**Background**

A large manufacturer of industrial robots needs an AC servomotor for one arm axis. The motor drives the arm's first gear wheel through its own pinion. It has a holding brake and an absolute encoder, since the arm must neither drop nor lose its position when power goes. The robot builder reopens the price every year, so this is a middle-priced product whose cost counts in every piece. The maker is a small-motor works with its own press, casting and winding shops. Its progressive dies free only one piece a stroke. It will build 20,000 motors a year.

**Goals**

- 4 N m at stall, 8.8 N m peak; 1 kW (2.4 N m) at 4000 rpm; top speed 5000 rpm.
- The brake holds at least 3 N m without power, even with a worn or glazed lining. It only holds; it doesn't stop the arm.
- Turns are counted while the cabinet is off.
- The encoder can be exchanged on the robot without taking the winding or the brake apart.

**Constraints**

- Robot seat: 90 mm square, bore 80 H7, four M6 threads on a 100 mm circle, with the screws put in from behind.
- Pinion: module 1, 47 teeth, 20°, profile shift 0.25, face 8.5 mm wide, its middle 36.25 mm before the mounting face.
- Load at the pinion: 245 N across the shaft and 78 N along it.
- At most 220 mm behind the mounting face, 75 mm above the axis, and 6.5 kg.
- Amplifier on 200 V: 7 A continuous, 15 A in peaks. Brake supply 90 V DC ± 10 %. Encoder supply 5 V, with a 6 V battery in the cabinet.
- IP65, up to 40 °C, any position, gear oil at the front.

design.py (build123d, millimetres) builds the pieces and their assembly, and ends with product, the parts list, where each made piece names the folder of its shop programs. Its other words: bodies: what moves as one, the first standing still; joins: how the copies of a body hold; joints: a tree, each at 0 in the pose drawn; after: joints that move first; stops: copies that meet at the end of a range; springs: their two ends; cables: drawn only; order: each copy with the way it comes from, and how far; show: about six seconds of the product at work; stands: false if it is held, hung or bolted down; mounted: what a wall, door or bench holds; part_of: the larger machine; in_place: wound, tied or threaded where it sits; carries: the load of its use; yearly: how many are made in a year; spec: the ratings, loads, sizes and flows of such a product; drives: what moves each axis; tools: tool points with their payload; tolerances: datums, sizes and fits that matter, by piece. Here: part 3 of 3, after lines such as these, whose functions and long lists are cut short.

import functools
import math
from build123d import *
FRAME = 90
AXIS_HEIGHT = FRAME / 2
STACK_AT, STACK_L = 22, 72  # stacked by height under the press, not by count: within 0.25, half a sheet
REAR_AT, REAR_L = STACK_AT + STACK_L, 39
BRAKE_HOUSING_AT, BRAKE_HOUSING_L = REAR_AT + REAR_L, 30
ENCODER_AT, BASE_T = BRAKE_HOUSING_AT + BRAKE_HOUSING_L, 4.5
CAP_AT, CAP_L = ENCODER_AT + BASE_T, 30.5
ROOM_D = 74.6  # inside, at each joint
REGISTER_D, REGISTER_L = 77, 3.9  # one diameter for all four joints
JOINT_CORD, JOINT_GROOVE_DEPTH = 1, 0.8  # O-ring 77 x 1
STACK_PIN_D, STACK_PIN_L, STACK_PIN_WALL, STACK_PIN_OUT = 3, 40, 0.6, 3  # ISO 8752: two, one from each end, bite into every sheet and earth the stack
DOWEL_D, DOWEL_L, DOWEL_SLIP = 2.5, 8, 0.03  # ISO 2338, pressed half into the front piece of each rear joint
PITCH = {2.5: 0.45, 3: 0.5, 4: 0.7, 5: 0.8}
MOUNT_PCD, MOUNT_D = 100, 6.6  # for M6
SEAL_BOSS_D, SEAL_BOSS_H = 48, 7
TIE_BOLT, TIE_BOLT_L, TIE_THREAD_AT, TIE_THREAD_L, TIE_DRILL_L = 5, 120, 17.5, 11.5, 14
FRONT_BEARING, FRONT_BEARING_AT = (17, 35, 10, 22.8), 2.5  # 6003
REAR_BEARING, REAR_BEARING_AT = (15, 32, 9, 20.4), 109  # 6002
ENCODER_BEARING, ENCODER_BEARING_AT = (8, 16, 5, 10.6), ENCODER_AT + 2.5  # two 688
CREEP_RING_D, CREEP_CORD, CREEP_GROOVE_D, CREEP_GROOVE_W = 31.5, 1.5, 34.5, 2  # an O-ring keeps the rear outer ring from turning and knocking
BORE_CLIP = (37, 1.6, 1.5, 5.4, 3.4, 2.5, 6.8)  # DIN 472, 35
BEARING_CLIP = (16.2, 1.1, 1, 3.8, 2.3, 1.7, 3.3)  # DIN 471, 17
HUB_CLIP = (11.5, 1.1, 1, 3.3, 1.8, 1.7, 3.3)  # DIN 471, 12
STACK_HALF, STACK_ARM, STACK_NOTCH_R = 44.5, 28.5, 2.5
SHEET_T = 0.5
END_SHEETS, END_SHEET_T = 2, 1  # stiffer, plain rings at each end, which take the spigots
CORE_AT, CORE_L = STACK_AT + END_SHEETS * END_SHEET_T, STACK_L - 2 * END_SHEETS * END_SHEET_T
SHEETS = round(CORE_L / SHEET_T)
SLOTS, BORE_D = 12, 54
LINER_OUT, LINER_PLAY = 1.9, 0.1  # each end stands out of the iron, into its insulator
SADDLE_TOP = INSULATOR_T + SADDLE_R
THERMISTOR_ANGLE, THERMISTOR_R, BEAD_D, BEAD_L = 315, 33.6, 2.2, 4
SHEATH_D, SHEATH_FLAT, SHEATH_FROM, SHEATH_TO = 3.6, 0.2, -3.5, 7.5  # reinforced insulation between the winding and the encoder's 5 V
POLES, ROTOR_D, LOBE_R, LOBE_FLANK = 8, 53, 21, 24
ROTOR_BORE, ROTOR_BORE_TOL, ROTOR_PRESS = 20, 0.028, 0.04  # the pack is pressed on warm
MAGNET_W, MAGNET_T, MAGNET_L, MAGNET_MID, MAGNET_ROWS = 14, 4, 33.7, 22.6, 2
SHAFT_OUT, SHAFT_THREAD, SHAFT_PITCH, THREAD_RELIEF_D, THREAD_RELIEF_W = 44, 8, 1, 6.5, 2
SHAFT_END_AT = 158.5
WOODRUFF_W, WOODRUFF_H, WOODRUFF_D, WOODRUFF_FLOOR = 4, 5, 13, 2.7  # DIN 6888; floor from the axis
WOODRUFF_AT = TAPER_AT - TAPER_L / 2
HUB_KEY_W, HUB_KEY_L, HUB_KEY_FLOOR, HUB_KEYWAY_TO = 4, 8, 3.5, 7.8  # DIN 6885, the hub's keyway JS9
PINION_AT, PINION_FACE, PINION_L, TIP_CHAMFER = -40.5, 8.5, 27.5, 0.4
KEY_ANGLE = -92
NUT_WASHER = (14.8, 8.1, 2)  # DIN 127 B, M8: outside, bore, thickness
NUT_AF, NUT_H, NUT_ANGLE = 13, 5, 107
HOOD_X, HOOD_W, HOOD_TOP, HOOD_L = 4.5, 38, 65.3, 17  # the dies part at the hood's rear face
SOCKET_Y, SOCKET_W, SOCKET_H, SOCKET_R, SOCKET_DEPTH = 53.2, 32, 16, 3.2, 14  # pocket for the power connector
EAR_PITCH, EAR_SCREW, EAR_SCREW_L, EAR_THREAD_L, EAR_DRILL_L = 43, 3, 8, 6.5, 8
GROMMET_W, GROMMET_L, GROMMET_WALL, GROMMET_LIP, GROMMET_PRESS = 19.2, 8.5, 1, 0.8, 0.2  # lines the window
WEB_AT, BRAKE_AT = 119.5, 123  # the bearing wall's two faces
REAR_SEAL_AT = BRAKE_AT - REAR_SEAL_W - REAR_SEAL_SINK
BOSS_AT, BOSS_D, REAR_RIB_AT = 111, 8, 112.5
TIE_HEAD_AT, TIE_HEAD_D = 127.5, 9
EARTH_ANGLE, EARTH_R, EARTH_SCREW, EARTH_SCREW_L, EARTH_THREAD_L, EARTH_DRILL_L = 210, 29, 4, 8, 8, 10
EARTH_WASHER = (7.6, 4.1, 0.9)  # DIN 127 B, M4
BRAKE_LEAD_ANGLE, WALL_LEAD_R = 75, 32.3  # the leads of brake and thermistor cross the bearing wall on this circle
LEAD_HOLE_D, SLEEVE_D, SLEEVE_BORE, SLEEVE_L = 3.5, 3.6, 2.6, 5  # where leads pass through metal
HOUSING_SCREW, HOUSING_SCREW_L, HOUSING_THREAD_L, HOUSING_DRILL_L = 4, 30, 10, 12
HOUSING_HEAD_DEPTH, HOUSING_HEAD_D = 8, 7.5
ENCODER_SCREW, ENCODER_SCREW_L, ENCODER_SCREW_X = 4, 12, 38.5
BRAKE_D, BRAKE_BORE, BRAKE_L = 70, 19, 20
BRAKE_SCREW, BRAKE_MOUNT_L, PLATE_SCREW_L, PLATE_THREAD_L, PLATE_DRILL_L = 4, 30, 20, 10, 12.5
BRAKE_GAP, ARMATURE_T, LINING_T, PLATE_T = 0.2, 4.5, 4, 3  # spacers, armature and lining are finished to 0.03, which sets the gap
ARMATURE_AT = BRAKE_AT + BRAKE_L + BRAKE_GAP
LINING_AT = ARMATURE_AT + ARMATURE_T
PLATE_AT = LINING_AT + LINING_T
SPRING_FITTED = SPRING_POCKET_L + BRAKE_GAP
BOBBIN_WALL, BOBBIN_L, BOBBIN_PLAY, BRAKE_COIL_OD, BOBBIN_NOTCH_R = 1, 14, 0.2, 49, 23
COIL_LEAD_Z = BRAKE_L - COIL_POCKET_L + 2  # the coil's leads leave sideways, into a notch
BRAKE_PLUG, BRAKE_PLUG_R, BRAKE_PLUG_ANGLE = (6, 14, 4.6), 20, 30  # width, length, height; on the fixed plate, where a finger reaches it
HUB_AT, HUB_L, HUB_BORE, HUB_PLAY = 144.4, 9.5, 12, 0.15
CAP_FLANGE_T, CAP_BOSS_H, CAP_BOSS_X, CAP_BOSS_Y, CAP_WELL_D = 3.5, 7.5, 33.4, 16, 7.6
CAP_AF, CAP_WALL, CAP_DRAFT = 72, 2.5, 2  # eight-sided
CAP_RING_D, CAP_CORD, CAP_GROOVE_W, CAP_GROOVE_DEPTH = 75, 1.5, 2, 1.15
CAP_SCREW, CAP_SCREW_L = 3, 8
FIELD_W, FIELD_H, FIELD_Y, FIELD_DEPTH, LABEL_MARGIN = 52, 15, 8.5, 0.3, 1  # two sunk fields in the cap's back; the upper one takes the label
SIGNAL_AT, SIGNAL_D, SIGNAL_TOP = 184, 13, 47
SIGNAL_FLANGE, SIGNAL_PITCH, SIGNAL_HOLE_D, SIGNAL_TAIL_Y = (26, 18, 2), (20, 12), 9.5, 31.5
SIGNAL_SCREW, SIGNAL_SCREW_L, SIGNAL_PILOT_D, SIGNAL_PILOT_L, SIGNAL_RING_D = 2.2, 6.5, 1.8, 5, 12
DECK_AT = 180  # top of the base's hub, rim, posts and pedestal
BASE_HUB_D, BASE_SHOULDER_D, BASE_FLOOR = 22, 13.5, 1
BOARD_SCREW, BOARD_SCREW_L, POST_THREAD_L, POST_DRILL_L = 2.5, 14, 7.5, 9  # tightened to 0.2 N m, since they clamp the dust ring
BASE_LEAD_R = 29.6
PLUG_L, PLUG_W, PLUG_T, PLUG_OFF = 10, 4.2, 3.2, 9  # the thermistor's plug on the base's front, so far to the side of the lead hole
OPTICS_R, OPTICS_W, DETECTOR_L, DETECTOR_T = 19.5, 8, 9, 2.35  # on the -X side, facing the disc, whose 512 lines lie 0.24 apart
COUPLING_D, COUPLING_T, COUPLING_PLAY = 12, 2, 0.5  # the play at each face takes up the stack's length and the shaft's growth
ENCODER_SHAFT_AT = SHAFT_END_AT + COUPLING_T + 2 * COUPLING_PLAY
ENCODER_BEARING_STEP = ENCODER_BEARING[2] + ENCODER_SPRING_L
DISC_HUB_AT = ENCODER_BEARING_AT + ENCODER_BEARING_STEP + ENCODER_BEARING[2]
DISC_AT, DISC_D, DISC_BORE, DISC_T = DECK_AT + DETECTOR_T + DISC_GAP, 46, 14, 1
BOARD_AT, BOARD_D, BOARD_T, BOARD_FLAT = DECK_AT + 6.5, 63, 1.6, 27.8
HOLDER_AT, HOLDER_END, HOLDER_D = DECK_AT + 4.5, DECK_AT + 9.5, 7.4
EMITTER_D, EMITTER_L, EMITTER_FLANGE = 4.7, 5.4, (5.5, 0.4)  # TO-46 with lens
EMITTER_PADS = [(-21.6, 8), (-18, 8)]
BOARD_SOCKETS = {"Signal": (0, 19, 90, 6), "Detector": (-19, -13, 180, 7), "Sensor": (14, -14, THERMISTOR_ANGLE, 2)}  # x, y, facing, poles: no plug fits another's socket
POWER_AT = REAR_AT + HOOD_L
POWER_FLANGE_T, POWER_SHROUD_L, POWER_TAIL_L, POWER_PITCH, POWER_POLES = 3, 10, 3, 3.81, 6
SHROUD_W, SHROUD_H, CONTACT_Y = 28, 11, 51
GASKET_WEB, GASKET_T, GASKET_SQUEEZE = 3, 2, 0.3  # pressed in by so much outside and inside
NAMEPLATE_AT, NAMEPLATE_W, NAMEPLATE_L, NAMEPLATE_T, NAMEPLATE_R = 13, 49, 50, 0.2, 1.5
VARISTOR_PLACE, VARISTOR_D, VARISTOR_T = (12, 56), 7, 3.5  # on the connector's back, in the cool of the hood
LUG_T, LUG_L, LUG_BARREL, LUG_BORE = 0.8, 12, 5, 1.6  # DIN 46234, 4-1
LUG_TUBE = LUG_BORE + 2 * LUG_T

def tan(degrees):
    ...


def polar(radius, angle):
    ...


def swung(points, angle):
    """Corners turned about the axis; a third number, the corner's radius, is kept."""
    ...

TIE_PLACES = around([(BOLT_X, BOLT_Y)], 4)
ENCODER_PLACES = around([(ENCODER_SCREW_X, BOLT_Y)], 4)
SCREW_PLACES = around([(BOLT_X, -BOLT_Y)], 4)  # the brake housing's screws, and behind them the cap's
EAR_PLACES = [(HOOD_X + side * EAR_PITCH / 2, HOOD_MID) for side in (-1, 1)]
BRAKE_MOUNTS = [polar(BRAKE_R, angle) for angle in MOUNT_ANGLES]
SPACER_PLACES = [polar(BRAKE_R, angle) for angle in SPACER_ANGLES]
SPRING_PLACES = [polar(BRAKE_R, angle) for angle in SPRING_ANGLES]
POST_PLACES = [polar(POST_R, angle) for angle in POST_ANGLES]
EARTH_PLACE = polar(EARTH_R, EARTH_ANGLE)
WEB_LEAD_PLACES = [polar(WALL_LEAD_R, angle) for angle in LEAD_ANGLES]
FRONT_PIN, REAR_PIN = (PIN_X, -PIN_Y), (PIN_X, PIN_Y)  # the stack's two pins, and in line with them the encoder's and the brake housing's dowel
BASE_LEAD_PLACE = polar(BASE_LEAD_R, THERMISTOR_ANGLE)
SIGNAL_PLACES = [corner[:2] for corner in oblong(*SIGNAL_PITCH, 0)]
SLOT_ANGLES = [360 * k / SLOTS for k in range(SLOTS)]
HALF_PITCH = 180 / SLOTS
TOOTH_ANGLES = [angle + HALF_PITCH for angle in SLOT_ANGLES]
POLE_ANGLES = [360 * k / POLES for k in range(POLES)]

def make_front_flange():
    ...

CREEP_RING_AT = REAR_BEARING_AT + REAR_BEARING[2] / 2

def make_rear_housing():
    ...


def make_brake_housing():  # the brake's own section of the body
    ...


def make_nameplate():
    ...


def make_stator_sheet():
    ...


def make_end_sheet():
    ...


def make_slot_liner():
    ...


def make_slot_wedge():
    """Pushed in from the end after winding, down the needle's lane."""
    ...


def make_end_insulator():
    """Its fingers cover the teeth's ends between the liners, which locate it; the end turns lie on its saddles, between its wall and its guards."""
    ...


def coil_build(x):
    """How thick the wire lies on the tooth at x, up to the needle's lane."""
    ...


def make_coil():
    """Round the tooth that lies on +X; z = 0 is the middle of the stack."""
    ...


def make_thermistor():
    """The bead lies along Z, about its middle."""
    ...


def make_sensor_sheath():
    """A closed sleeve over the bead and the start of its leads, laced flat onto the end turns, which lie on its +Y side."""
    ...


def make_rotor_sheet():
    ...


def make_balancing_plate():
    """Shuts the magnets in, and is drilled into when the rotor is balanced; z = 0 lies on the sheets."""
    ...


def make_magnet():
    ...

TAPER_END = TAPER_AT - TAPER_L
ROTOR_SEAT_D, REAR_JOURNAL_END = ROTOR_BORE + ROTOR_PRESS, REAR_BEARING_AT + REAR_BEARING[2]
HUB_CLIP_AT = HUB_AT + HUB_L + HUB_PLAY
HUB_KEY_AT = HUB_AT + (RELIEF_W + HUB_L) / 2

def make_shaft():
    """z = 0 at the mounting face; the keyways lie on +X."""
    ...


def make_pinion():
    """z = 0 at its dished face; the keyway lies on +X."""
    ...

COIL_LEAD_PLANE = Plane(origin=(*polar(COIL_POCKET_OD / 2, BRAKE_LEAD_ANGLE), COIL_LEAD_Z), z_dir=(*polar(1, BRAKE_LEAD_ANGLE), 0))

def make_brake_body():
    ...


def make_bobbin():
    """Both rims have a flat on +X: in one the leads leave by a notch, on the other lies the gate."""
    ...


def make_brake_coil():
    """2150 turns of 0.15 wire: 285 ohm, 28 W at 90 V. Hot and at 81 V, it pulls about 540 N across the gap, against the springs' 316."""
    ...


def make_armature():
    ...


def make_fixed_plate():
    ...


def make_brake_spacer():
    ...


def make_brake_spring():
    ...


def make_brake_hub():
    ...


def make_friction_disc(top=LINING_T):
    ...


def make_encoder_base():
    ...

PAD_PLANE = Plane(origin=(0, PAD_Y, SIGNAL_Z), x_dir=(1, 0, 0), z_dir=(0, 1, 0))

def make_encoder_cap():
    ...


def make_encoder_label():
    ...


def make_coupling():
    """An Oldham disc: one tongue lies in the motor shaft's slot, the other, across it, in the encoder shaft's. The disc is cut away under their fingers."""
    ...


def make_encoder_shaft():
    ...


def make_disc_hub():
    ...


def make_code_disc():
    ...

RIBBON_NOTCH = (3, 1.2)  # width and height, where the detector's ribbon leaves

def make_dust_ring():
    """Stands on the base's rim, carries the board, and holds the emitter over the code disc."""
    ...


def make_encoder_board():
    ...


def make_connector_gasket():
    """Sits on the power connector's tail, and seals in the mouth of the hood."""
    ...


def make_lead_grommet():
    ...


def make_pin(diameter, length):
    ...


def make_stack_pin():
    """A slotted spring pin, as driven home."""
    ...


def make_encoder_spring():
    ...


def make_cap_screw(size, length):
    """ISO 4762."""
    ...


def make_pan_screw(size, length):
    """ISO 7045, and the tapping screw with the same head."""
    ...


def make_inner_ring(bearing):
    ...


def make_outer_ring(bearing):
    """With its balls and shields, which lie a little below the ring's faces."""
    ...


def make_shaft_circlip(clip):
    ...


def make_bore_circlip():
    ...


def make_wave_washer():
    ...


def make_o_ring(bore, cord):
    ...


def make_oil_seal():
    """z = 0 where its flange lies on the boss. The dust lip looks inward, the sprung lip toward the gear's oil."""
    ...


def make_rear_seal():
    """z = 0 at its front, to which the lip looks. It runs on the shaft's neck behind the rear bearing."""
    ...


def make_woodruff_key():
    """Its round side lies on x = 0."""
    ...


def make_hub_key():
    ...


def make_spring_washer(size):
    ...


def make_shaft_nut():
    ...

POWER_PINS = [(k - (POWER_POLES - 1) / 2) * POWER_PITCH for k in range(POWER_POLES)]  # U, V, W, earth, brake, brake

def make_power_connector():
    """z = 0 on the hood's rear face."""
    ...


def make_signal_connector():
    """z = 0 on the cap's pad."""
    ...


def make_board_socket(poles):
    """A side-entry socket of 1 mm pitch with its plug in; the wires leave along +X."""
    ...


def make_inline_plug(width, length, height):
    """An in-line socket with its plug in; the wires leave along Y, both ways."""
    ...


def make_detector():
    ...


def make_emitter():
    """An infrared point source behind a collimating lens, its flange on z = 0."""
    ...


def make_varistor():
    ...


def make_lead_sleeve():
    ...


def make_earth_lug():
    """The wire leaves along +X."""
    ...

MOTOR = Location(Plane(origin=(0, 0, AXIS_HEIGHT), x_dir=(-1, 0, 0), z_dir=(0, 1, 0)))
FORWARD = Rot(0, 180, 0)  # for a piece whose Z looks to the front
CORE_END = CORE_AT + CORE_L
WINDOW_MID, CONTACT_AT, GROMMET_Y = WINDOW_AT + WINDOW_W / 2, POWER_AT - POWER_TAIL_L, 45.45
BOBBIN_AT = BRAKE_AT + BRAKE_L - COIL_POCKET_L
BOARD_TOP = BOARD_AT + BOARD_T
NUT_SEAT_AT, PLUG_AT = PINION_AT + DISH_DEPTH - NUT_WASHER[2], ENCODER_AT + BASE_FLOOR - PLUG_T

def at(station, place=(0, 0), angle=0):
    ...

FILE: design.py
def keyed(station, place=(0, 0), angle=0):
    """As at(), for what turns with the shaft."""
    return MOTOR * Rot(0, 0, KEY_ANGLE) * Pos(*place, station) * Rot(0, 0, angle)


def crown(radius):
    """The station of the rear end turns' crown, which rises outward."""
    return CORE_END + SADDLE_TOP + coil_build(radius)


SENSOR = Pos(0, 0, crown(THERMISTOR_R)) * Rot(0, 0, THERMISTOR_ANGLE) * Pos(THERMISTOR_R, 0) * Rot(0, -HALF_PITCH, 0) * Pos(0, 0, SHEATH_D / 2 - SHEATH_FLAT) * Rot(-90, 0, 0)


def socket_place(name):
    x, y, facing, _ = BOARD_SOCKETS[name]
    return at(BOARD_TOP, (x, y), facing)


if __name__ == "__main__":
    stator_sheet, end_sheet, rotor_sheet, balancing_plate = make_stator_sheet(), make_end_sheet(), make_rotor_sheet(), make_balancing_plate()
    liner, wedge, insulator, coil, magnet = make_slot_liner(), make_slot_wedge(), make_end_insulator(), make_coil(), make_magnet()
    spacer, spring, sleeve, joint_ring = make_brake_spacer(), make_brake_spring(), make_lead_sleeve(), make_o_ring(REGISTER_D, JOINT_CORD)
    small_inner, small_outer = make_inner_ring(ENCODER_BEARING), make_outer_ring(ENCODER_BEARING)
    signal_socket, detector_socket, sensor_socket = (make_board_socket(poles) for *_, poles in BOARD_SOCKETS.values())
    tie_bolt, housing_screw, plate_screw = make_cap_screw(TIE_BOLT, TIE_BOLT_L), make_cap_screw(HOUSING_SCREW, HOUSING_SCREW_L), make_cap_screw(BRAKE_SCREW, PLATE_SCREW_L)
    brake_screw, encoder_screw, cap_screw = make_cap_screw(BRAKE_SCREW, BRAKE_MOUNT_L), make_cap_screw(ENCODER_SCREW, ENCODER_SCREW_L), make_cap_screw(CAP_SCREW, CAP_SCREW_L)
    ear_screw, board_screw, signal_screw = make_cap_screw(EAR_SCREW, EAR_SCREW_L), make_pan_screw(BOARD_SCREW, BOARD_SCREW_L), make_pan_screw(SIGNAL_SCREW, SIGNAL_SCREW_L)
    pad, in_groove = at(CAP_AT) * Location(PAD_PLANE), JOINT_GROOVE_DEPTH / 2
    stack_pin, dowel = make_stack_pin(), make_pin(DOWEL_D, DOWEL_L)
    sleeve_places = [*[at((WEB_AT + BRAKE_AT - SLEEVE_L) / 2, place) for place in WEB_LEAD_PLACES], at(BRAKE_AT) * Location(COIL_LEAD_PLANE), at(ENCODER_AT + BASE_FLOOR, BASE_LEAD_PLACE)]
    assembly = Compound(children=[
        at(0) * make_front_flange(),  # Front flange-1
        at(-SEAL_BOSS_H) * make_oil_seal(),  # Oil seal-1

        at(FRONT_BEARING_AT) * make_outer_ring(FRONT_BEARING),  # Front bearing outer-1
        at(FRONT_BEARING_AT - BORE_CLIP[2]) * make_bore_circlip(),  # Bore circlip-1
        *[at(z) * joint_ring for z in (STACK_AT - in_groove, REAR_AT + in_groove, BRAKE_HOUSING_AT - in_groove, ENCODER_AT - in_groove)],  # Joint O-ring
        *[at(z + k * END_SHEET_T) * end_sheet for z in (STACK_AT, CORE_END) for k in range(END_SHEETS)],  # End sheet
        *[at(CORE_AT + k * SHEET_T) * stator_sheet for k in range(SHEETS)],  # Stator sheet
        *[at(CORE_AT - LINER_OUT, angle=angle) * liner for angle in SLOT_ANGLES],  # Slot liner
        *[place * insulator for place in (at(CORE_AT) * FORWARD, at(CORE_END))],  # End insulator
        *[at(CORE_AT + CORE_L / 2, angle=angle) * coil for angle in TOOTH_ANGLES],  # Coil
        *[at(CORE_AT - LINER_OUT, angle=angle) * wedge for angle in SLOT_ANGLES],  # Slot wedge
        *[at(z, place) * stack_pin for z, place in ((STACK_AT - STACK_PIN_OUT, FRONT_PIN), (REAR_AT + STACK_PIN_OUT - STACK_PIN_L, REAR_PIN))],  # Stack pin
        MOTOR * SENSOR * make_sensor_sheath(),  # Sensor sheath-1
        MOTOR * SENSOR * make_thermistor(),  # Thermistor-1
        at(NAMEPLATE_AT + NAMEPLATE_L / 2, (0, STACK_HALF)) * Rot(-90, 0, 0) * make_nameplate(),  # Nameplate-1
        at(REAR_AT) * make_rear_housing(),  # Rear housing-1
        *[at(TIE_HEAD_AT, place) * tie_bolt for place in TIE_PLACES],  # Tie bolt
        at(REAR_BEARING_AT) * make_outer_ring(REAR_BEARING),  # Rear bearing outer-1
        at(REAR_JOURNAL_END) * make_wave_washer(),  # Wave washer-1
        at(CREEP_RING_AT) * make_o_ring(CREEP_RING_D, CREEP_CORD),  # Creep ring-1
        at(REAR_SEAL_AT) * make_rear_seal(),  # Rear seal-1
        *[at(z - DOWEL_L / 2, place) * dowel for z, place in ((BRAKE_HOUSING_AT, REAR_PIN), (ENCODER_AT, FRONT_PIN))],  # Dowel
        at(BOSS_AT, EARTH_PLACE, EARTH_ANGLE + 80) * FORWARD * make_earth_lug(),  # Earth lug-1
        at(BOSS_AT - LUG_T, EARTH_PLACE) * FORWARD * make_spring_washer(EARTH_WASHER),  # Earth washer-1
        at(BOSS_AT - LUG_T - EARTH_WASHER[2], EARTH_PLACE) * FORWARD * make_pan_screw(EARTH_SCREW, EARTH_SCREW_L),  # Earth screw-1
        at(CONTACT_AT - VARISTOR_T, VARISTOR_PLACE) * make_varistor(),  # Varistor-1
        *[place * sleeve for place in sleeve_places],  # Lead sleeve
        at(WINDOW_MID, (0, GROMMET_Y)) * Rot(-90, 0, 0) * make_lead_grommet(),  # Lead grommet-1
        at(POWER_AT - GASKET_T, (HOOD_X, SOCKET_Y)) * make_connector_gasket(),  # Connector gasket-1
        at(POWER_AT, (HOOD_X, SOCKET_Y)) * make_power_connector(),  # Power connector-1
        *[at(POWER_AT + POWER_FLANGE_T, place) * ear_screw for place in EAR_PLACES],  # Connector screw
        keyed(0) * make_shaft(),  # Shaft-1
        *[place * balancing_plate for place in (keyed(CORE_AT) * FORWARD, keyed(CORE_END))],  # Balancing plate
        *[keyed(CORE_AT + k * SHEET_T) * rotor_sheet for k in range(SHEETS)],  # Rotor sheet
        *[keyed(CORE_AT + row * MAGNET_L, polar(MAGNET_MID, a), a) * magnet for row in range(MAGNET_ROWS) for a in POLE_ANGLES],  # Magnet
        keyed(FRONT_BEARING_AT) * make_inner_ring(FRONT_BEARING),  # Front bearing inner-1
        keyed(FRONT_BEARING_AT - BEARING_CLIP[2]) * make_shaft_circlip(BEARING_CLIP),  # Bearing circlip-1
        keyed(REAR_BEARING_AT) * make_inner_ring(REAR_BEARING),  # Rear bearing inner-1
        keyed(WOODRUFF_AT, (WOODRUFF_FLOOR, 0)) * make_woodruff_key(),  # Woodruff key-1
        keyed(PINION_AT) * make_pinion(),  # Pinion-1
        keyed(NUT_SEAT_AT) * make_spring_washer(NUT_WASHER),  # Spring washer-1
        at(NUT_SEAT_AT - NUT_H, angle=NUT_ANGLE) * make_shaft_nut(),  # Shaft nut-1
        at(BRAKE_AT) * make_brake_body(),  # Brake body-1
        at(BOBBIN_AT, angle=BRAKE_LEAD_ANGLE) * make_bobbin(),  # Bobbin-1
        at(BOBBIN_AT + BOBBIN_WALL) * make_brake_coil(),  # Brake coil-1
        *[at(ARMATURE_AT - SPRING_FITTED, place) * spring for place in SPRING_PLACES],  # Brake spring
        *[at(BRAKE_AT + BRAKE_L, place) * spacer for place in SPACER_PLACES],  # Brake spacer
        at(ARMATURE_AT) * make_armature(),  # Armature-1
        keyed(LINING_AT) * make_friction_disc(),  # Friction disc-1
        at(PLATE_AT) * make_fixed_plate(),  # Fixed plate-1
        *[at(PLATE_AT + PLATE_T, place) * plate_screw for place in SPACER_PLACES],  # Plate screw
        at(PLATE_AT + PLATE_T, polar(BRAKE_PLUG_R, BRAKE_PLUG_ANGLE), BRAKE_PLUG_ANGLE) * make_inline_plug(*BRAKE_PLUG),  # Brake plug-1
        *[at(BRAKE_AT + BRAKE_L, place) * brake_screw for place in BRAKE_MOUNTS],  # Brake screw
        keyed(HUB_KEY_AT, (HUB_KEY_FLOOR, 0)) * make_hub_key(),  # Hub key-1
        keyed(HUB_AT) * make_brake_hub(),  # Brake hub-1
        keyed(HUB_CLIP_AT) * make_shaft_circlip(HUB_CLIP),  # Hub circlip-1
        at(BRAKE_HOUSING_AT) * make_brake_housing(),  # Brake housing-1
        *[at(ENCODER_AT - HOUSING_HEAD_DEPTH, place) * housing_screw for place in SCREW_PLACES],  # Housing screw
        keyed(SHAFT_END_AT + COUPLING_PLAY) * make_coupling(),  # Coupling-1
        at(ENCODER_AT) * make_encoder_base(),  # Encoder base-1
        at(PLUG_AT, angle=THERMISTOR_ANGLE) * Pos(BASE_LEAD_R, -PLUG_OFF) * make_inline_plug(PLUG_W, PLUG_L, PLUG_T),  # Sensor plug-1
        *[at(ENCODER_BEARING_AT + k * ENCODER_BEARING_STEP) * small_outer for k in range(2)],  # Encoder bearing outer
        *[keyed(ENCODER_BEARING_AT + k * ENCODER_BEARING_STEP) * small_inner for k in range(2)],  # Encoder bearing inner
        at(ENCODER_BEARING_AT + ENCODER_BEARING[2]) * make_encoder_spring(),  # Encoder spring-1
        keyed(ENCODER_SHAFT_AT) * make_encoder_shaft(),  # Encoder shaft-1
        keyed(DISC_HUB_AT) * make_disc_hub(),  # Disc hub-1
        keyed(DISC_AT) * make_code_disc(),  # Code disc-1
        at(DECK_AT, (-OPTICS_R, 0)) * make_detector(),  # Detector-1
        at(DECK_AT) * make_dust_ring(),  # Dust ring-1
        at(HOLDER_END + EMITTER_FLANGE[1], (-OPTICS_R, 0)) * FORWARD * make_emitter(),  # Emitter-1
        at(BOARD_AT) * make_encoder_board(),  # Encoder board-1
        socket_place("Signal") * signal_socket,  # Signal socket-1
        socket_place("Detector") * detector_socket,  # Detector socket-1
        socket_place("Sensor") * sensor_socket,  # Sensor socket-1
        *[at(BOARD_TOP, place) * board_screw for place in POST_PLACES],  # Board screw
        at(CAP_AT + CAP_GROOVE_DEPTH / 2) * make_o_ring(CAP_RING_D, CAP_CORD),  # Cap O-ring-1
        at(CAP_AT) * make_encoder_cap(),  # Encoder cap-1
        at(CAP_AT + CAP_L - FIELD_DEPTH, (0, FIELD_Y)) * make_encoder_label(),  # Encoder label-1
        *[at(CAP_AT + CAP_FLANGE_T, place) * cap_screw for place in SCREW_PLACES],  # Cap screw
        *[at(CAP_AT, place) * encoder_screw for place in ENCODER_PLACES],  # Encoder screw
        pad * Pos(0, 0, in_groove) * make_o_ring(SIGNAL_RING_D, JOINT_CORD),  # Signal O-ring-1
        pad * make_signal_connector(),  # Signal connector-1
        *[pad * Pos(*place, SIGNAL_FLANGE[2]) * signal_screw for place in SIGNAL_PLACES],  # Signal screw
    ])


# ================================================================ wiring
def spot(x, y, station):
    """From the pieces' frame to the product's."""
    return [-x, station, AXIS_HEIGHT + y]


def on(radius, angle, station):
    return (*polar(radius, angle), station)


def lead(d, colour, *corners, bend=3.4):
    """A wire that runs straight from corner to corner, and takes each with a radius of a little over three diameters."""
    way = [Vector(spot(*corner)) for corner in corners]
    heads = [(b - a).normalized() for a, b in zip(way, way[1:])]
    through = [(way[0], heads[0])]
    for corner, before, after in zip(way[1:], heads, heads[1:]):
        short = bend * d * tan(before.get_angle(after) / 2)
        through += [(corner - before * short, before), (corner + after * short, after)]
    through.append((way[-1], heads[-1]))
    return {"d": d, "finish": colour, "through": [["frame", list(point), list(head)] for point, head in through]}


TAIL_R, TAIL_ANGLE = 30.5, 4  # where a coil's two ends leave it
TAIL_AT = crown(TAIL_R) - 0.1
LINK_R, LINK_AT, LINK_STEP = 28, 102, 1.2  # the links between coils lie in three tiers
POWER_LEAD_D, BRAKE_LEAD_D, HOOD_LOOP = 1.3, 1, 8.4  # each power lead makes a loop so large in the hood
PAST_R = 36.2  # leads pass between the brake's plates and its housing
LOOP_W, LOOP_Y = 9.4, 4  # of the signal wires, under the cap
PHASE_COLOURS = ("red plastic", "white plastic", "black plastic")


def coil_link(start, end, tier, radius=LINK_R):
    """A sleeved link from the coil's end at the angle start round to the one at end."""
    station, steps = LINK_AT + tier * LINK_STEP, round((end - start) / 20)
    bow = [on(radius, start + (end - start) * k / steps, station) for k in range(1, steps)]
    return lead(1.1, PHASE_COLOURS[tier], on(TAIL_R, start, TAIL_AT), on(TAIL_R, start, station), *bow, on(TAIL_R, end, station), on(TAIL_R, end, TAIL_AT))


def to_contact(pole, x, station=WINDOW_MID):
    """The last corners of a lead: up through the grommet at x, and round a loop into its contact. It is 36 long in the hood,
    so the crimped contact reaches 25 out of its mouth, and is clicked into the connector before that is screwed on."""
    contact, top, front = HOOD_X + POWER_PINS[pole], CONTACT_Y + HOOD_LOOP, WINDOW_MID - HOOD_LOOP + 0.3
    return (x, top, station), ((x + contact) / 2, top, front), (contact, CONTACT_Y, front), (contact, CONTACT_Y, CONTACT_AT)


def power_leads():
    leads, below = [], ROOM_D / 2 - 3
    rises = [HOOD_X + x - POWER_PITCH / 2 for x in POWER_PINS]  # where each stands in the grommet
    for phase, colour in enumerate(PHASE_COLOURS):
        teeth = [TOOTH_ANGLES[4 - phase] + 90 * k for k in range(4)]
        start, x = teeth[0] - TAIL_ANGLE, rises[phase]
        leads.append(lead(POWER_LEAD_D, colour, on(TAIL_R, start, TAIL_AT), on(TAIL_R, start, WINDOW_MID), (x, below + 1, WINDOW_MID), *to_contact(phase, x), bend=3.1))
        leads += [coil_link(a + TAIL_ANGLE, b - TAIL_ANGLE, phase) for a, b in zip(teeth, teeth[1:])]
    star = [TOOTH_ANGLES[-1] + 2 * HALF_PITCH * k + TAIL_ANGLE for k in range(3)]
    leads += [coil_link(a, b, 2, TAIL_R + 1) for a, b in zip(star, star[1:])]
    (x, y), (u, v), height = EARTH_PLACE, polar(1, EARTH_ANGLE - 100), BOSS_AT - LUG_TUBE / 2
    leads.append(lead(POWER_LEAD_D, "green plastic", (x + u * (LUG_L - 4), y + v * (LUG_L - 4), height), (x + u * (LUG_L + 3), y + v * (LUG_L + 3), height),
                      on(29, 145, height - 0.5), on(27, 105, height - 0.5), (rises[3], below - 5, height - 1), (rises[3], below + 1, WINDOW_MID), *to_contact(3, rises[3]), bend=3.1))
    return leads


def brake_leads():
    """From the power connector through window and bearing wall, along the brake's notch to its plug; from there back along the notch to the coil."""
    width, length, height = BRAKE_PLUG
    leads, x, behind = [], GROMMET_W / 2 - GROMMET_WALL - 0.8, PLATE_AT + PLATE_T + height / 2
    notch = lambda *corners: swung(corners, BRAKE_LEAD_ANGLE)
    plug = lambda *corners: swung(corners, BRAKE_PLUG_ANGLE)
    for pole, side in ((4, -1), (5, 1)):
        r, across, seat, station = WALL_LEAD_R + side * 0.55, 1.1 + side * 0.55, BRAKE_PLUG_R - side * 1.25, WINDOW_MID - side * 0.5
        feed = notch((r, 0.5, station), (r, 0.5, BRAKE_HOUSING_AT + 1), (PAST_R, across, ARMATURE_AT - 3), (PAST_R, across, behind))
        leads.append(lead(BRAKE_LEAD_D, "yellow plastic", *reversed(to_contact(pole, x, station)), (x, ROOM_D / 2, station), *feed,
                          *plug((seat, length / 2 + 9 + side, behind), (seat, length / 2, behind)), bend=3.1))
        out, seat = BRAKE_AT + COIL_LEAD_Z - side * 0.55, BRAKE_PLUG_R + side * 1.25
        tail = notch((BRAKE_COIL_OD / 2, -0.5, out), (r + 1, -0.5, out), (r + 1, -0.5, BRAKE_HOUSING_AT + 2), (PAST_R, -across, ARMATURE_AT - 2), (PAST_R, -across, behind))
        wide, far = BRAKE_PLUG_R + 8.5 - side * 0.6, -length / 2 - 4.5 + side * 0.6
        leads.append(lead(BRAKE_LEAD_D, "yellow plastic", *tail, *plug((wide, length, behind), (wide, far, behind), (seat, far, behind), (seat, -length / 2, behind)), bend=3.1))
        contact, middle = HOOD_X + POWER_PINS[pole], CONTACT_AT - VARISTOR_T / 2
        leg = VARISTOR_PLACE[1] - math.sqrt((VARISTOR_D / 2) ** 2 - (contact - VARISTOR_PLACE[0]) ** 2)
        leads.append(lead(0.5, "white plastic", (contact, leg, middle), (contact, CONTACT_Y, middle), (contact, CONTACT_Y, CONTACT_AT)))  # the varistor's leg, crimped in with the lead
    return leads


def encoder_leads():
    mouth, height, leads = 4.2, BOARD_TOP + 1.7, []
    x, y, _, poles = BOARD_SOCKETS["Signal"]
    rise, drop, high = y + mouth + 2.5, SIGNAL_TAIL_Y - 2.3, CAP_AT + CAP_L - CAP_WALL - 1.3
    for k in range(poles):  # a loop over the board lets the cap lift off far enough to pull the plug
        across = k - (poles - 1) / 2
        out, back, turn = x + across, x + LOOP_W - across, LOOP_Y + across
        leads.append(lead(0.6, "grey plastic", (out, y + mouth, height), (out, rise, height), (out, rise, high), (out, turn, high), (back, turn, high), (back, drop, high),
                          (-across, drop, SIGNAL_AT), (-across, SIGNAL_TAIL_Y, SIGNAL_AT)))
    x, y, _, _ = BOARD_SOCKETS["Detector"]
    outside, low = -BOARD_FLAT - 1.2, DECK_AT + RIBBON_NOTCH[1] / 2
    leads.append(lead(0.4, "amber plastic", (-OPTICS_R - DETECTOR_L / 2, 0, low), (outside, 0, low), (outside, y, BOARD_AT - 1), (outside, y, height), (x - mouth, y, height)))
    for side, (x, y) in zip((-1, 1), EMITTER_PADS):
        leads.append(lead(0.6, "grey plastic", (side * 1.25 - OPTICS_R, 0, HOLDER_END + 4), (x, y, HOLDER_END + 4), (x, y, BOARD_TOP)))
    x, y, _, _ = BOARD_SOCKETS["Sensor"]
    behind, level_with, near, far = PLATE_AT + PLATE_T + 2.5, PLUG_AT + PLUG_T / 2 - 0.6, PLUG_L / 2 - PLUG_OFF, -PLUG_L / 2 - PLUG_OFF
    for side in (-1, 1):  # a loop behind the brake lets the encoder lift off far enough to pull the plug
        a, r, station = THERMISTOR_ANGLE + side * 0.8, BASE_LEAD_R + side * 0.6, behind + side * 0.4
        bight = far - 5 - side * 0.6
        loop = swung([(r - 15, bight, station), (r, bight, level_with), (r, far, level_with)], THERMISTOR_ANGLE)
        bead = [tuple((SENSOR * Pos(side * 0.4, 0, z)).position) for z in (BEAD_L / 2, SHEATH_TO + 3)]
        leads.append(lead(0.7, "blue plastic", *bead, (*bead[1][:2], WINDOW_MID), on(WALL_LEAD_R, a, WEB_AT - 3), on(WALL_LEAD_R, a, BRAKE_HOUSING_AT + 1), on(PAST_R, a, ARMATURE_AT - 3),
                          on(PAST_R, a, station), on(r - 12, a, station), *loop))
        onward = [(r, near, level_with), (r, 0, level_with), (r, 0, height + side * 0.4), (math.hypot(x, y) + mouth, side * 0.5, height)]
        leads.append(lead(0.7, "blue plastic", *swung(onward, THERMISTOR_ANGLE)))
    return leads


# ================================================================ product
def named(piece, count, first=1):
    return [f"{piece}-{k}" for k in range(first, first + count)]


def put(*copies, way=(0, 1, 0), travel=30):
    return {"put": list(copies), "from": list(way), "travel": travel}


def made(folder, material, finish, **more):
    return {"folder": folder, "material": material, "finish": finish, **more}


def bought(name, material, finish, grams, **more):
    return {"bought": name, "material": material, "finish": finish, "grams": grams, **more}


def socket_screw(size, length):
    return {"bought": f"ISO4762 M{size}x{length}", "finish": "blackened steel"}


def thread(size, place, start, end, male=False, pitch=None):
    return {"male": male, "d": size, "pitch": pitch or PITCH[size], "from": [*place, start], "to": [*place, end]}


FRONT, UP = (0, -1, 0), (0, 0, 1)
KEY_SIDE = (-polar(1, KEY_ANGLE)[0], 0, polar(1, KEY_ANGLE)[1])
SHEATH_MOUTH = (polar(1, THERMISTOR_ANGLE)[1], 0, polar(1, THERMISTOR_ANGLE)[0])
NOTCH_SIDE = (-polar(1, BRAKE_LEAD_ANGLE)[0], 0, polar(1, BRAKE_LEAD_ANGLE)[1])
BLACK, RED, CASTING = "#1b1b1d paint", "#d8323c", "aluminium A380"
SEAL_RUBBER = "rubber HNBR"  # the housings run too hot for plain nitrile
STACK = [*named("End sheet", END_SHEETS), *named("Stator sheet", SHEETS), *named("End sheet", END_SHEETS, END_SHEETS + 1)]
ROTOR_SHEETS, MAGNETS = named("Rotor sheet", SHEETS), named("Magnet", POLES * MAGNET_ROWS)
COILS, LINERS, WEDGES, SOCKETS = named("Coil", SLOTS), named("Slot liner", SLOTS), named("Slot wedge", SLOTS), [f"{name} socket-1" for name in BOARD_SOCKETS]
SPRINGS, SPACERS = named("Brake spring", len(SPRING_PLACES)), named("Brake spacer", len(SPACER_PLACES))
PINNED = END_SHEETS + round((STACK_PIN_L - STACK_PIN_OUT - END_SHEETS * END_SHEET_T) / SHEET_T) - 1  # sheets that one stack pin grips

product = {
    "name": "AC servomotor, 4 N m, 5000 rpm, with brake, absolute encoder and pinion",
    "yearly": 20000,
    "pieces": {
        # The flange's turned face is bright and its sides are painted black; the finish names the face
        "Front flange": made("front_flange", CASTING, "aluminium", threads=[thread(TIE_BOLT, p, TIE_THREAD_AT, TIE_THREAD_AT - TIE_THREAD_L) for p in TIE_PLACES]),
        "Rear housing": made("rear_housing", CASTING, BLACK),
        "Brake housing": made("brake_housing", CASTING, BLACK),
        "Nameplate": made("nameplate", "PET", "#f2d530 plastic"),
        # The stack is painted on its outside only, after it is bonded, and not sheet by sheet
        "Stator sheet": made("stator_sheet", "electrical steel M400-50A", BLACK, inside="steel"),
        "End sheet": made("end_sheet", "steel DC01", BLACK, inside="steel"),
        "Slot liner": made("slot_liner", "PPSU", "amber plastic"),
        "Slot wedge": made("slot_wedge", "PPSU", "amber plastic"),
        "End insulator": made("end_insulator", "PPS-GF40", "ivory plastic"),
        "Shaft": made("shaft", "steel C45", "bright steel", threads=[thread(SHAFT_THREAD, (0, 0), -SHAFT_OUT, TAPER_END - THREAD_RELIEF_W, True, SHAFT_PITCH)]),
        "Rotor sheet": made("rotor_sheet", "electrical steel M400-50A", "steel"),
        "Balancing plate": made("balancing_plate", "sintered stainless steel", "stainless steel"),  # without the balancing holes, which differ from rotor to rotor
        "Pinion": made("pinion", "case-hardening steel 16MnCr5", "#77716d steel"),
        "Brake body": made("brake_body", "sintered steel", "steel"),
        "Bobbin": made("bobbin", "PPS-GF40", "ivory plastic"),
        "Armature": made("armature", "mild steel S235", "steel"),
        "Fixed plate": made("fixed_plate", "steel C45", "steel"),
        "Brake spacer": made("brake_spacer", "sintered steel", "steel"),
        "Brake spring": made("brake_spring", "spring steel", "bright steel"),
        "Brake hub": made("brake_hub", "sintered steel", "steel"),
        "Friction disc": made("friction_disc", "bakelite", "brown plastic"),  # a filled, resin-bonded brake lining, friction 0.35 at least on dry steel
        "Coupling": made("coupling", "PPS-GF40", "black plastic"),  # the sliding grade with PTFE; it bears the heat and grows as the steel does
        "Encoder base": made("encoder_base", CASTING, RED + " paint"),
        "Encoder shaft": made("encoder_shaft", "stainless steel 303", "stainless steel"),
        "Disc hub": made("disc_hub", "aluminium 6061-T6", "aluminium"),
        "Dust ring": made("dust_ring", "PBT-GF30", "black plastic"),
        "Encoder board": made("encoder_board", "FR4", "green plastic"),
        "Encoder cap": made("encoder_cap", "PBT-GF30 V0", RED + " plastic"),
        "Encoder label": made("encoder_label", "PET", "#c9c8b0 plastic"),
        "Connector gasket": made("connector_gasket", SEAL_RUBBER, "black rubber"),
        "Lead grommet": made("lead_grommet", "silicone", "white rubber"),
        # The wire is bought and wound here; each winding is one solid
        "Coil": bought("enamelled copper winding wire 0.8 mm, grade 2, class F, 30 turns", "copper", "copper", 23),
        "Brake coil": bought("enamelled copper winding wire 0.15 mm, class F, 2150 turns, 90 V DC 28 W", "copper", "copper", 47),
        "Magnet": bought("neodymium block magnet N45SH 33.7 x 14 x 4, coated", "neodymium", "nickel", 14.1),
        "Thermistor": bought("NTC thermistor 10 k, 180 C, with double-insulated PTFE leads, etched for bonding, 4 kV", "epoxy", "blue plastic", 0.03),
        "Sensor sheath": bought("closed-end insulating sleeve, varnished glass braid over two layers of polyimide film, 2.2 x 0.7, 4 kV, 180 C", "polyimide", "amber plastic", 0.1),
        "Varistor": bought("disc varistor 150 V, 125 C", "ceramic", "blue plastic", 0.6),
        "Lead sleeve": bought("silicone insulating sleeving 2.6 x 0.5, cut to length", "silicone", "white rubber", 0.02),
        "Earth lug": bought("crimp ring terminal DIN 46234 4-1, 0.5 to 1 mm2", "copper", "tin", 0.6),
        "Earth washer": bought("spring lock washer M4, DIN 127 B, 4.1 x 7.6 x 0.9", "zinc steel", "zinc steel", 0.186),
        "Power connector": bought("six-pole rectangular panel connector with latch barbs and rear-entry crimp contacts, IP67, 600 V 15 A", "PBT-GF30 V0", "black plastic", 9),
        "Signal connector": bought("ten-pole round push-lock flange connector, IP67, 3 A", "PBT-GF30 V0", "black plastic", 4),
        "Signal socket": bought("board socket Molex Pico-Clasp, 105 C, 6 poles, with plug", "PA6", "ivory plastic", 0.2),
        "Detector socket": bought("board socket Molex Pico-Clasp, 105 C, 7 poles, with plug, keyed", "PA6", "ivory plastic", 0.2),
        "Sensor socket": bought("board socket Molex Pico-Clasp, 105 C, 2 poles, with plug", "PA6", "ivory plastic", 0.1),
        "Sensor plug": bought("in-line plug and socket, 2 poles, 1.25 mm pitch, keyed, 125 C", "PA6", "ivory plastic", 0.15),
        "Brake plug": bought("in-line plug and socket, 2 poles, 2.5 mm pitch, 250 V 3 A, keyed, latching, 125 C", "PA6", "ivory plastic", 0.5),
        "Code disc": bought("chrome-on-glass code disc 46 x 14 x 1, 512 lines and an absolute track", "glass", "clear", 3.8),
        "Detector": bought("photodiode array with reticle, pegs and ribbon: 20 uA sine and cosine, clocked absolute track, 2.4 to 3.6 V, 125 C", "ceramic", "black plastic", 0.3),
        "Emitter": bought("collimated infrared emitter, TO-46 with lens, beam 4.5 mm within 2 degrees, 20 mA, 125 C", "glass", "nickel", 0.3),
        "Oil seal": bought("flanged rotary shaft seal 15 x 37 x 47, FKM", "rubber FKM", "black rubber", 14),
        "Rear seal": bought("thin rotary shaft seal 14 x 22 x 3, FKM, greased", "rubber FKM", "black rubber", 1),
        "Joint O-ring": {"bought": f"ORING {REGISTER_D}x{JOINT_CORD}", "material": SEAL_RUBBER},
        "Cap O-ring": {"bought": f"ORING {CAP_RING_D}x{CAP_CORD}", "material": SEAL_RUBBER},
        "Signal O-ring": {"bought": f"ORING {SIGNAL_RING_D}x{JOINT_CORD}"},
        "Creep ring": {"bought": f"ORING {CREEP_RING_D}x{CREEP_CORD}", "material": SEAL_RUBBER},
        **{f"{where} bearing {race}": {"bought": f"BEARING {number}"} for where, number in (("Front", 6003), ("Rear", 6002), ("Encoder", 688)) for race in ("inner", "outer")},
        "Wave washer": bought("wave spring washer for bearing 6201, 31.6 x 26.4 x 0.4, 50 N", "spring steel", "bright steel", 0.744, flexible=True),
        "Encoder spring": bought("multi-turn wave spring 15.8 x 13.6, free length 5.5, 20 N at 3", "spring steel", "bright steel", 0.3),
        "Stack pin": bought("slotted spring pin ISO 8752 3 x 40, heavy duty, bright", "spring steel", "bright steel", 1.35),
        "Dowel": {"bought": f"ISO2338 {DOWEL_D}x{DOWEL_L}"},
        "Bore circlip": bought("bore circlip DIN 472 35 x 1.5, groove 37 x 1.6", "spring steel", "blackened spring steel", 3.3, flexible=True),
        "Bearing circlip": bought("shaft circlip DIN 471 17 x 1, groove 16.2 x 1.1", "spring steel", "blackened spring steel", 0.83, flexible=True),
        "Hub circlip": bought("shaft circlip DIN 471 12 x 1, groove 11.5 x 1.1", "spring steel", "blackened spring steel", 0.5, flexible=True),
        "Woodruff key": bought("Woodruff key DIN 6888 4 x 5", "steel C45", "bright steel", 1.5),
        "Hub key": bought("parallel key DIN6885 A 4 x 4 x 8, steel C45", "steel C45", "bright steel", 0.9),
        "Spring washer": bought("spring lock washer M8, DIN 127 B, 8.1 x 14.8 x 2", "zinc steel", "zinc steel", 1.6),

        "Shaft nut": bought("hexagon nut M8 x 1, JIS B 1181 style 3", "steel", "nickel", 3.7, threads=[thread(SHAFT_THREAD, (0, 0), 0, NUT_H, pitch=SHAFT_PITCH)]),
        # The tie bolts and the screws of brake, brake housing, encoder and board are set with thread-locking compound, which no join names
        "Tie bolt": socket_screw(TIE_BOLT, TIE_BOLT_L),
        "Housing screw": socket_screw(HOUSING_SCREW, HOUSING_SCREW_L),
        "Brake screw": socket_screw(BRAKE_SCREW, BRAKE_MOUNT_L),
        "Plate screw": socket_screw(BRAKE_SCREW, PLATE_SCREW_L),
        "Encoder screw": socket_screw(ENCODER_SCREW, ENCODER_SCREW_L),
        "Cap screw": socket_screw(CAP_SCREW, CAP_SCREW_L),
        "Connector screw": socket_screw(EAR_SCREW, EAR_SCREW_L),
        "Board screw": {"bought": f"ISO7045 M{BOARD_SCREW}x{BOARD_SCREW_L}"},
        "Earth screw": {"bought": f"ISO7045 M{EARTH_SCREW}x{EARTH_SCREW_L}"},
        "Signal screw": {"bought": f"TAPPING {SIGNAL_SCREW}x{SIGNAL_SCREW_L}"},
    },
    "bodies": {
        "frame": ["Front flange-1"],
        # Friction disc and coupling turn with the rotor, but float: the disc along the hub's teeth, the coupling in its two slots
        "rotor": ["Shaft-1", *ROTOR_SHEETS, *MAGNETS, *named("Balancing plate", 2), "Front bearing inner-1", "Bearing circlip-1", "Rear bearing inner-1",
                  "Woodruff key-1", "Pinion-1", "Spring washer-1", "Shaft nut-1", "Hub key-1", "Brake hub-1", "Hub circlip-1", "Friction disc-1",
                  "Coupling-1", "Encoder shaft-1", *named("Encoder bearing inner", 2), "Disc hub-1", "Code disc-1"],
        "armature": ["Armature-1"],
    },
    "joins": [
        *[[a, b, "glue"] for a, b in zip(STACK, STACK[1:])],  # baking varnish between the sheets; the end sheets get theirs after tumbling
        # The impregnating resin bonds liners, insulators and coils. Liners, magnets and nameplate stick to every sheet they lie on, not only the one named
        *[[liner, "Stator sheet-1", "glue"] for liner in LINERS],
        ["End insulator-1", "Stator sheet-1", "glue"], ["End insulator-2", f"Stator sheet-{SHEETS}", "glue"],
        *[[coil, f"End insulator-{k}", "glue"] for coil in COILS for k in (1, 2)],
        *[[wedge, liner, "glue"] for wedge, liner in zip(WEDGES, LINERS)],
        ["Thermistor-1", "Sensor sheath-1", "glue"], ["Sensor sheath-1", COILS[TOOTH_ANGLES.index(THERMISTOR_ANGLE)], "glue"],
        *[[pin, piece, "press"] for pin, pieces in (("Stack pin-1", ["Front flange-1", *STACK[:PINNED]]), ("Stack pin-2", ["Rear housing-1", *STACK[-PINNED:]])) for piece in pieces],
        ["Dowel-1", "Rear housing-1", "press"], ["Dowel-2", "Brake housing-1", "press"],
        ["Nameplate-1", "Stator sheet-40", "glue"], ["Encoder label-1", "Encoder cap-1", "glue"],
        *[[a, b, "glue"] for a, b in zip(ROTOR_SHEETS, ROTOR_SHEETS[1:])],  # baked into a pack, as the stator's are
        *[[sheet, "Shaft-1", "press"] for sheet in (*ROTOR_SHEETS, *named("Balancing plate", 2))],
        *[[magnet, ROTOR_SHEETS[k // POLES * SHEETS // MAGNET_ROWS + 1], "glue"] for k, magnet in enumerate(MAGNETS)],
        ["Front bearing inner-1", "Shaft-1", "press"], ["Rear bearing inner-1", "Shaft-1", "press"],
        ["Front bearing outer-1", "Front flange-1", "glue"],  # retaining compound, so that it stays fast in the warm aluminium
        ["Oil seal-1", "Front flange-1", "press"], ["Rear seal-1", "Rear housing-1", "press"],
        ["Varistor-1", "Power connector-1", "glue"], ["Brake plug-1", "Fixed plate-1", "glue"], ["Lead grommet-1", "Rear housing-1", "snap"],
        *[[sleeve, wall, "press"] for sleeve, wall in zip(named("Lead sleeve", 4), ("Rear housing-1", "Rear housing-1", "Brake body-1", "Encoder base-1"))],
        ["Bobbin-1", "Brake body-1", "glue"], ["Brake coil-1", "Bobbin-1", "glue"],  # potted in resin, which isn't drawn
        # The encoder's rings are bonded while the spring holds them apart
        *[[race, "Encoder base-1", "glue"] for race in named("Encoder bearing outer", 2)],
        *[[race, "Encoder shaft-1", "glue"] for race in named("Encoder bearing inner", 2)],
        ["Disc hub-1", "Encoder shaft-1", "press"], ["Code disc-1", "Disc hub-1", "glue"],
        ["Detector-1", "Encoder base-1", "glue"], ["Sensor plug-1", "Encoder base-1", "glue"], ["Emitter-1", "Dust ring-1", "glue"],
        *[[socket, "Encoder board-1", "solder"] for socket in SOCKETS],
    ],
    "joints": [
        {"name": "shaft", "type": "hinge", "on": "frame", "moves": "rotor", "at": spot(0, 0, 0), "axis": [0, 1, 0], "after": {"brake": BRAKE_GAP}},
        {"name": "brake", "type": "slide", "on": "frame", "moves": "armature", "at": spot(0, 0, ARMATURE_AT), "axis": list(FRONT), "range": [0, BRAKE_GAP]},  # the coil pulls it in, the springs close it
    ],
    "stops": [
        {"joint": "brake", "at": 0, "between": ["Armature-1", "Friction disc-1"]},
        {"joint": "brake", "at": BRAKE_GAP, "between": ["Armature-1", "Brake body-1"]},
    ],
    "springs": [{"copy": spring, "from": ["frame", spot(*place, ARMATURE_AT - SPRING_FITTED)], "to": ["armature", spot(*place, ARMATURE_AT)]} for spring, place in zip(SPRINGS, SPRING_PLACES)],
    # All the coils and all the magnets make the drive, and the rated torque is that at stall: 2.4 N m at 4000 rpm
    "drives": [{"joint": "shaft", "by": ["Coil-1", "Magnet-1"], "rated": 4, "peak": 8.8, "speed": 5000 * 6, "brake": True}],
    "tools": [{"on": "Pinion-1", "at": spot(0, 0, PINION_AT + PINION_FACE / 2), "payload_kg": 25}],
    # Rails, all from the robot's cabinet, which holds their fuses, and whose stop circuit cuts the first two:
    #   U, V, W   184 V, 6.1 A at stall, 13.5 A peak: power connector 1 to 3, 0.5 mm2 ETFE leads, four coils in series each, to the star point
    #   brake     90 V DC, 0.3 A: power connector 5 and 6, with the varistor across them, through the brake's plug to its coil
    #   earth     power connector 4, to the lug on its own screw, on a bare boss in the rear housing; from there the stack pins earth every sheet
    #   encoder   5 V, 0.1 A, and 6 V from the backup battery: signal connector to the board's signal socket, with the serial pair and the screen
    #   optics    3 V from the board, steady on 5 V and in flashes on the battery: ribbon to the detector, two wires to the emitter
    #   sensor    the thermistor's pair runs from its sheath past the brake, through its plug, to the sensor socket
    # Links and leads are laced to the end turns and varnished, and their splices are sleeved; only the wires are drawn
    "cables": power_leads() + brake_leads() + encoder_leads(),
    "order": [
        {"group": "stator", "steps": [
            {"put": STACK[:1]}, *[put(sheet, travel=2) for sheet in STACK[1:]],
            put(*LINERS, travel=STACK_L + 2), put("End insulator-1", way=FRONT, travel=10), put("End insulator-2", travel=10),
            *[{"put": [coil], "in_place": "wound"} for coil in COILS], put(*WEDGES, travel=STACK_L + 12),
            {"group": "sensor", "steps": [{"put": ["Sensor sheath-1"]}, put("Thermistor-1", way=SHEATH_MOUTH, travel=12)]}, put("@sensor", travel=10),
            put("Stack pin-1", way=FRONT, travel=STACK_PIN_L), put("Stack pin-2", travel=STACK_PIN_L)]},
        {"group": "rotor core", "steps": [
            {"put": ROTOR_SHEETS[:1]}, *[put(sheet, travel=2) for sheet in ROTOR_SHEETS[1:]], put(*MAGNETS[:POLES], travel=STACK_L), put(*MAGNETS[POLES:], travel=MAGNET_L + 1)]},
        {"group": "rotor", "steps": [
            {"put": ["Shaft-1"]}, put("Balancing plate-1", travel=145), put("@rotor core", travel=140), put("Balancing plate-2", travel=70),
            put("Rear bearing inner-1", "Rear bearing outer-1", travel=55)]},
        {"group": "rear end", "steps": [
            {"put": ["Rear housing-1"]}, put("Earth lug-1", way=FRONT), put("Earth washer-1", way=FRONT), put("Earth screw-1", way=FRONT, travel=35),
            {"put": ["Lead grommet-1"], "path": [[0, 0, GROMMET_L + 1], [0, 15, 0]]}, put("Creep ring-1", way=FRONT), put("Dowel-1", travel=10),
            put(*named("Lead sleeve", 2), travel=20), put("Rear seal-1", travel=20), put("Wave washer-1", way=FRONT), put("Joint O-ring-2", way=FRONT, travel=5)]},
        {"group": "brake magnet", "steps": [
            {"group": "brake coil", "steps": [{"put": ["Bobbin-1"]}, {"put": ["Brake coil-1"], "in_place": "wound"}]},
            {"put": ["Brake body-1"]}, put("Lead sleeve-3", way=NOTCH_SIDE, travel=12), put("@brake coil")]},
        {"group": "encoder", "steps": [
            {"put": ["Encoder base-1"]}, put("Lead sleeve-4", "Sensor plug-1", way=FRONT, travel=8),
            put("Encoder bearing outer-2", "Encoder bearing inner-2", way=FRONT, travel=25), put("Encoder spring-1", way=FRONT, travel=20),
            put("Encoder bearing outer-1", "Encoder bearing inner-1", way=FRONT, travel=20),
            put("Encoder shaft-1", way=FRONT), put("Disc hub-1", travel=10), put("Detector-1", travel=10), put("Code disc-1", travel=10),
            put("Dust ring-1", travel=15), put("Emitter-1", travel=15),
            {"group": "board", "steps": [{"put": ["Encoder board-1"]}, put(*SOCKETS, travel=5)]}, put("@board", travel=15), put(*named("Board screw", 3)),
            {"group": "cap", "steps": [
                {"put": ["Encoder cap-1"]}, put("Signal O-ring-1", way=UP, travel=15), put("Signal connector-1", way=UP, travel=15),
                put(*named("Signal screw", 4), way=UP, travel=15), put("Cap O-ring-1", way=FRONT, travel=5), put("Encoder label-1", travel=5)]},
            put("@cap"), put(*named("Cap screw", 4), travel=40), put("Joint O-ring-4", way=FRONT, travel=5)]},
        {"put": ["Front flange-1"]},
        put("Front bearing outer-1", "Front bearing inner-1", way=FRONT), put("Bore circlip-1", way=FRONT),
        put("@rotor", travel=75), put("Bearing circlip-1", way=FRONT, travel=55),
        put("Joint O-ring-1", travel=145), put("@stator", travel=150),
        # The earth lead and the brake's feed are laid in the open rear end; the phase and thermistor leads are threaded as it is lowered
        # A fitting sleeve leads the rear seal over the shaft's end. The lead sleeves in the bearing wall are then filled with sealant, which isn't drawn
        put("@rear end", travel=75), put(*named("Tie bolt", 4), travel=150),
        # The brake is built on the upright motor: its hub slides over the key and is held by its circlip, the disc slides loose onto the hub, and only then do the plate screws load the springs
        put("@brake magnet", travel=45), put(*named("Brake screw", 3), travel=50), put("Hub key-1", way=KEY_SIDE, travel=10), put("Brake hub-1"), put("Hub circlip-1"),
        put(*SPRINGS), put("Armature-1"), put(*SPACERS), put("Friction disc-1"), put("Fixed plate-1"), put(*named("Plate screw", 3)), put("Brake plug-1", travel=10),
        {"group": "brake cover", "steps": [{"put": ["Brake housing-1"]}, put("Dowel-2", travel=10), put("Joint O-ring-3", way=FRONT, travel=5)]},
        put("@brake cover", travel=35), put(*named("Housing screw", 4), travel=45),
        {"group": "power inlet", "steps": [{"put": ["Power connector-1"]}, put("Connector gasket-1", way=FRONT, travel=5), put("Varistor-1", way=FRONT, travel=5)]},
        put("@power inlet", travel=15), put(*named("Connector screw", 2)),
        put("Coupling-1", travel=15), put("@encoder", travel=15), put(*named("Encoder screw", 4), travel=45),
        put("Oil seal-1", way=FRONT, travel=50), put("Nameplate-1", way=UP, travel=10),
        put("Woodruff key-1", way=KEY_SIDE, travel=10), put("Pinion-1", way=FRONT, travel=35), put("Spring washer-1", way=FRONT, travel=15), put("Shaft nut-1", way=FRONT, travel=15),
    ],
    "show": [
        {"move": {"brake": BRAKE_GAP}, "seconds": 0.4}, {"move": {"shaft": 720}, "seconds": 2.4}, {"move": {"shaft": 270}, "seconds": 1.5},
        {"move": {"shaft": 0}, "seconds": 1.3}, {"move": {"brake": 0}, "seconds": 0.4}],
    "tolerances": {"Rotor sheet": {"features": [{"at": [-ROTOR_BORE / 2, 0, SHEET_T / 2], "size": [-ROTOR_BORE_TOL, ROTOR_BORE_TOL]}]}},
    "carries": [{"on": ["Pinion-1"], "newtons": 245}],
    "stands": False, "mounted": ["Front flange-1"], "part_of": "industrial robot",
    "spec": {
        "size": [FRAME, SHAFT_OUT + CAP_AT + CAP_L, AXIS_HEIGHT + HOOD_TOP], "grams": 5450,
        "volts": 200, "watts": 1000,  # the amplifier's supply and the shaft's output; brake and encoder have rails of their own, 90 V and 5 V
        "ip": 65, "mates": [["Front flange-1", f"PCD {MOUNT_PCD}"]],
        "loads": [{"joint": "shaft", "newton_metres": 8.8}, {"on": "Pinion-1", "newtons": 78, "way": [0, 1, 0]}],
    },
}
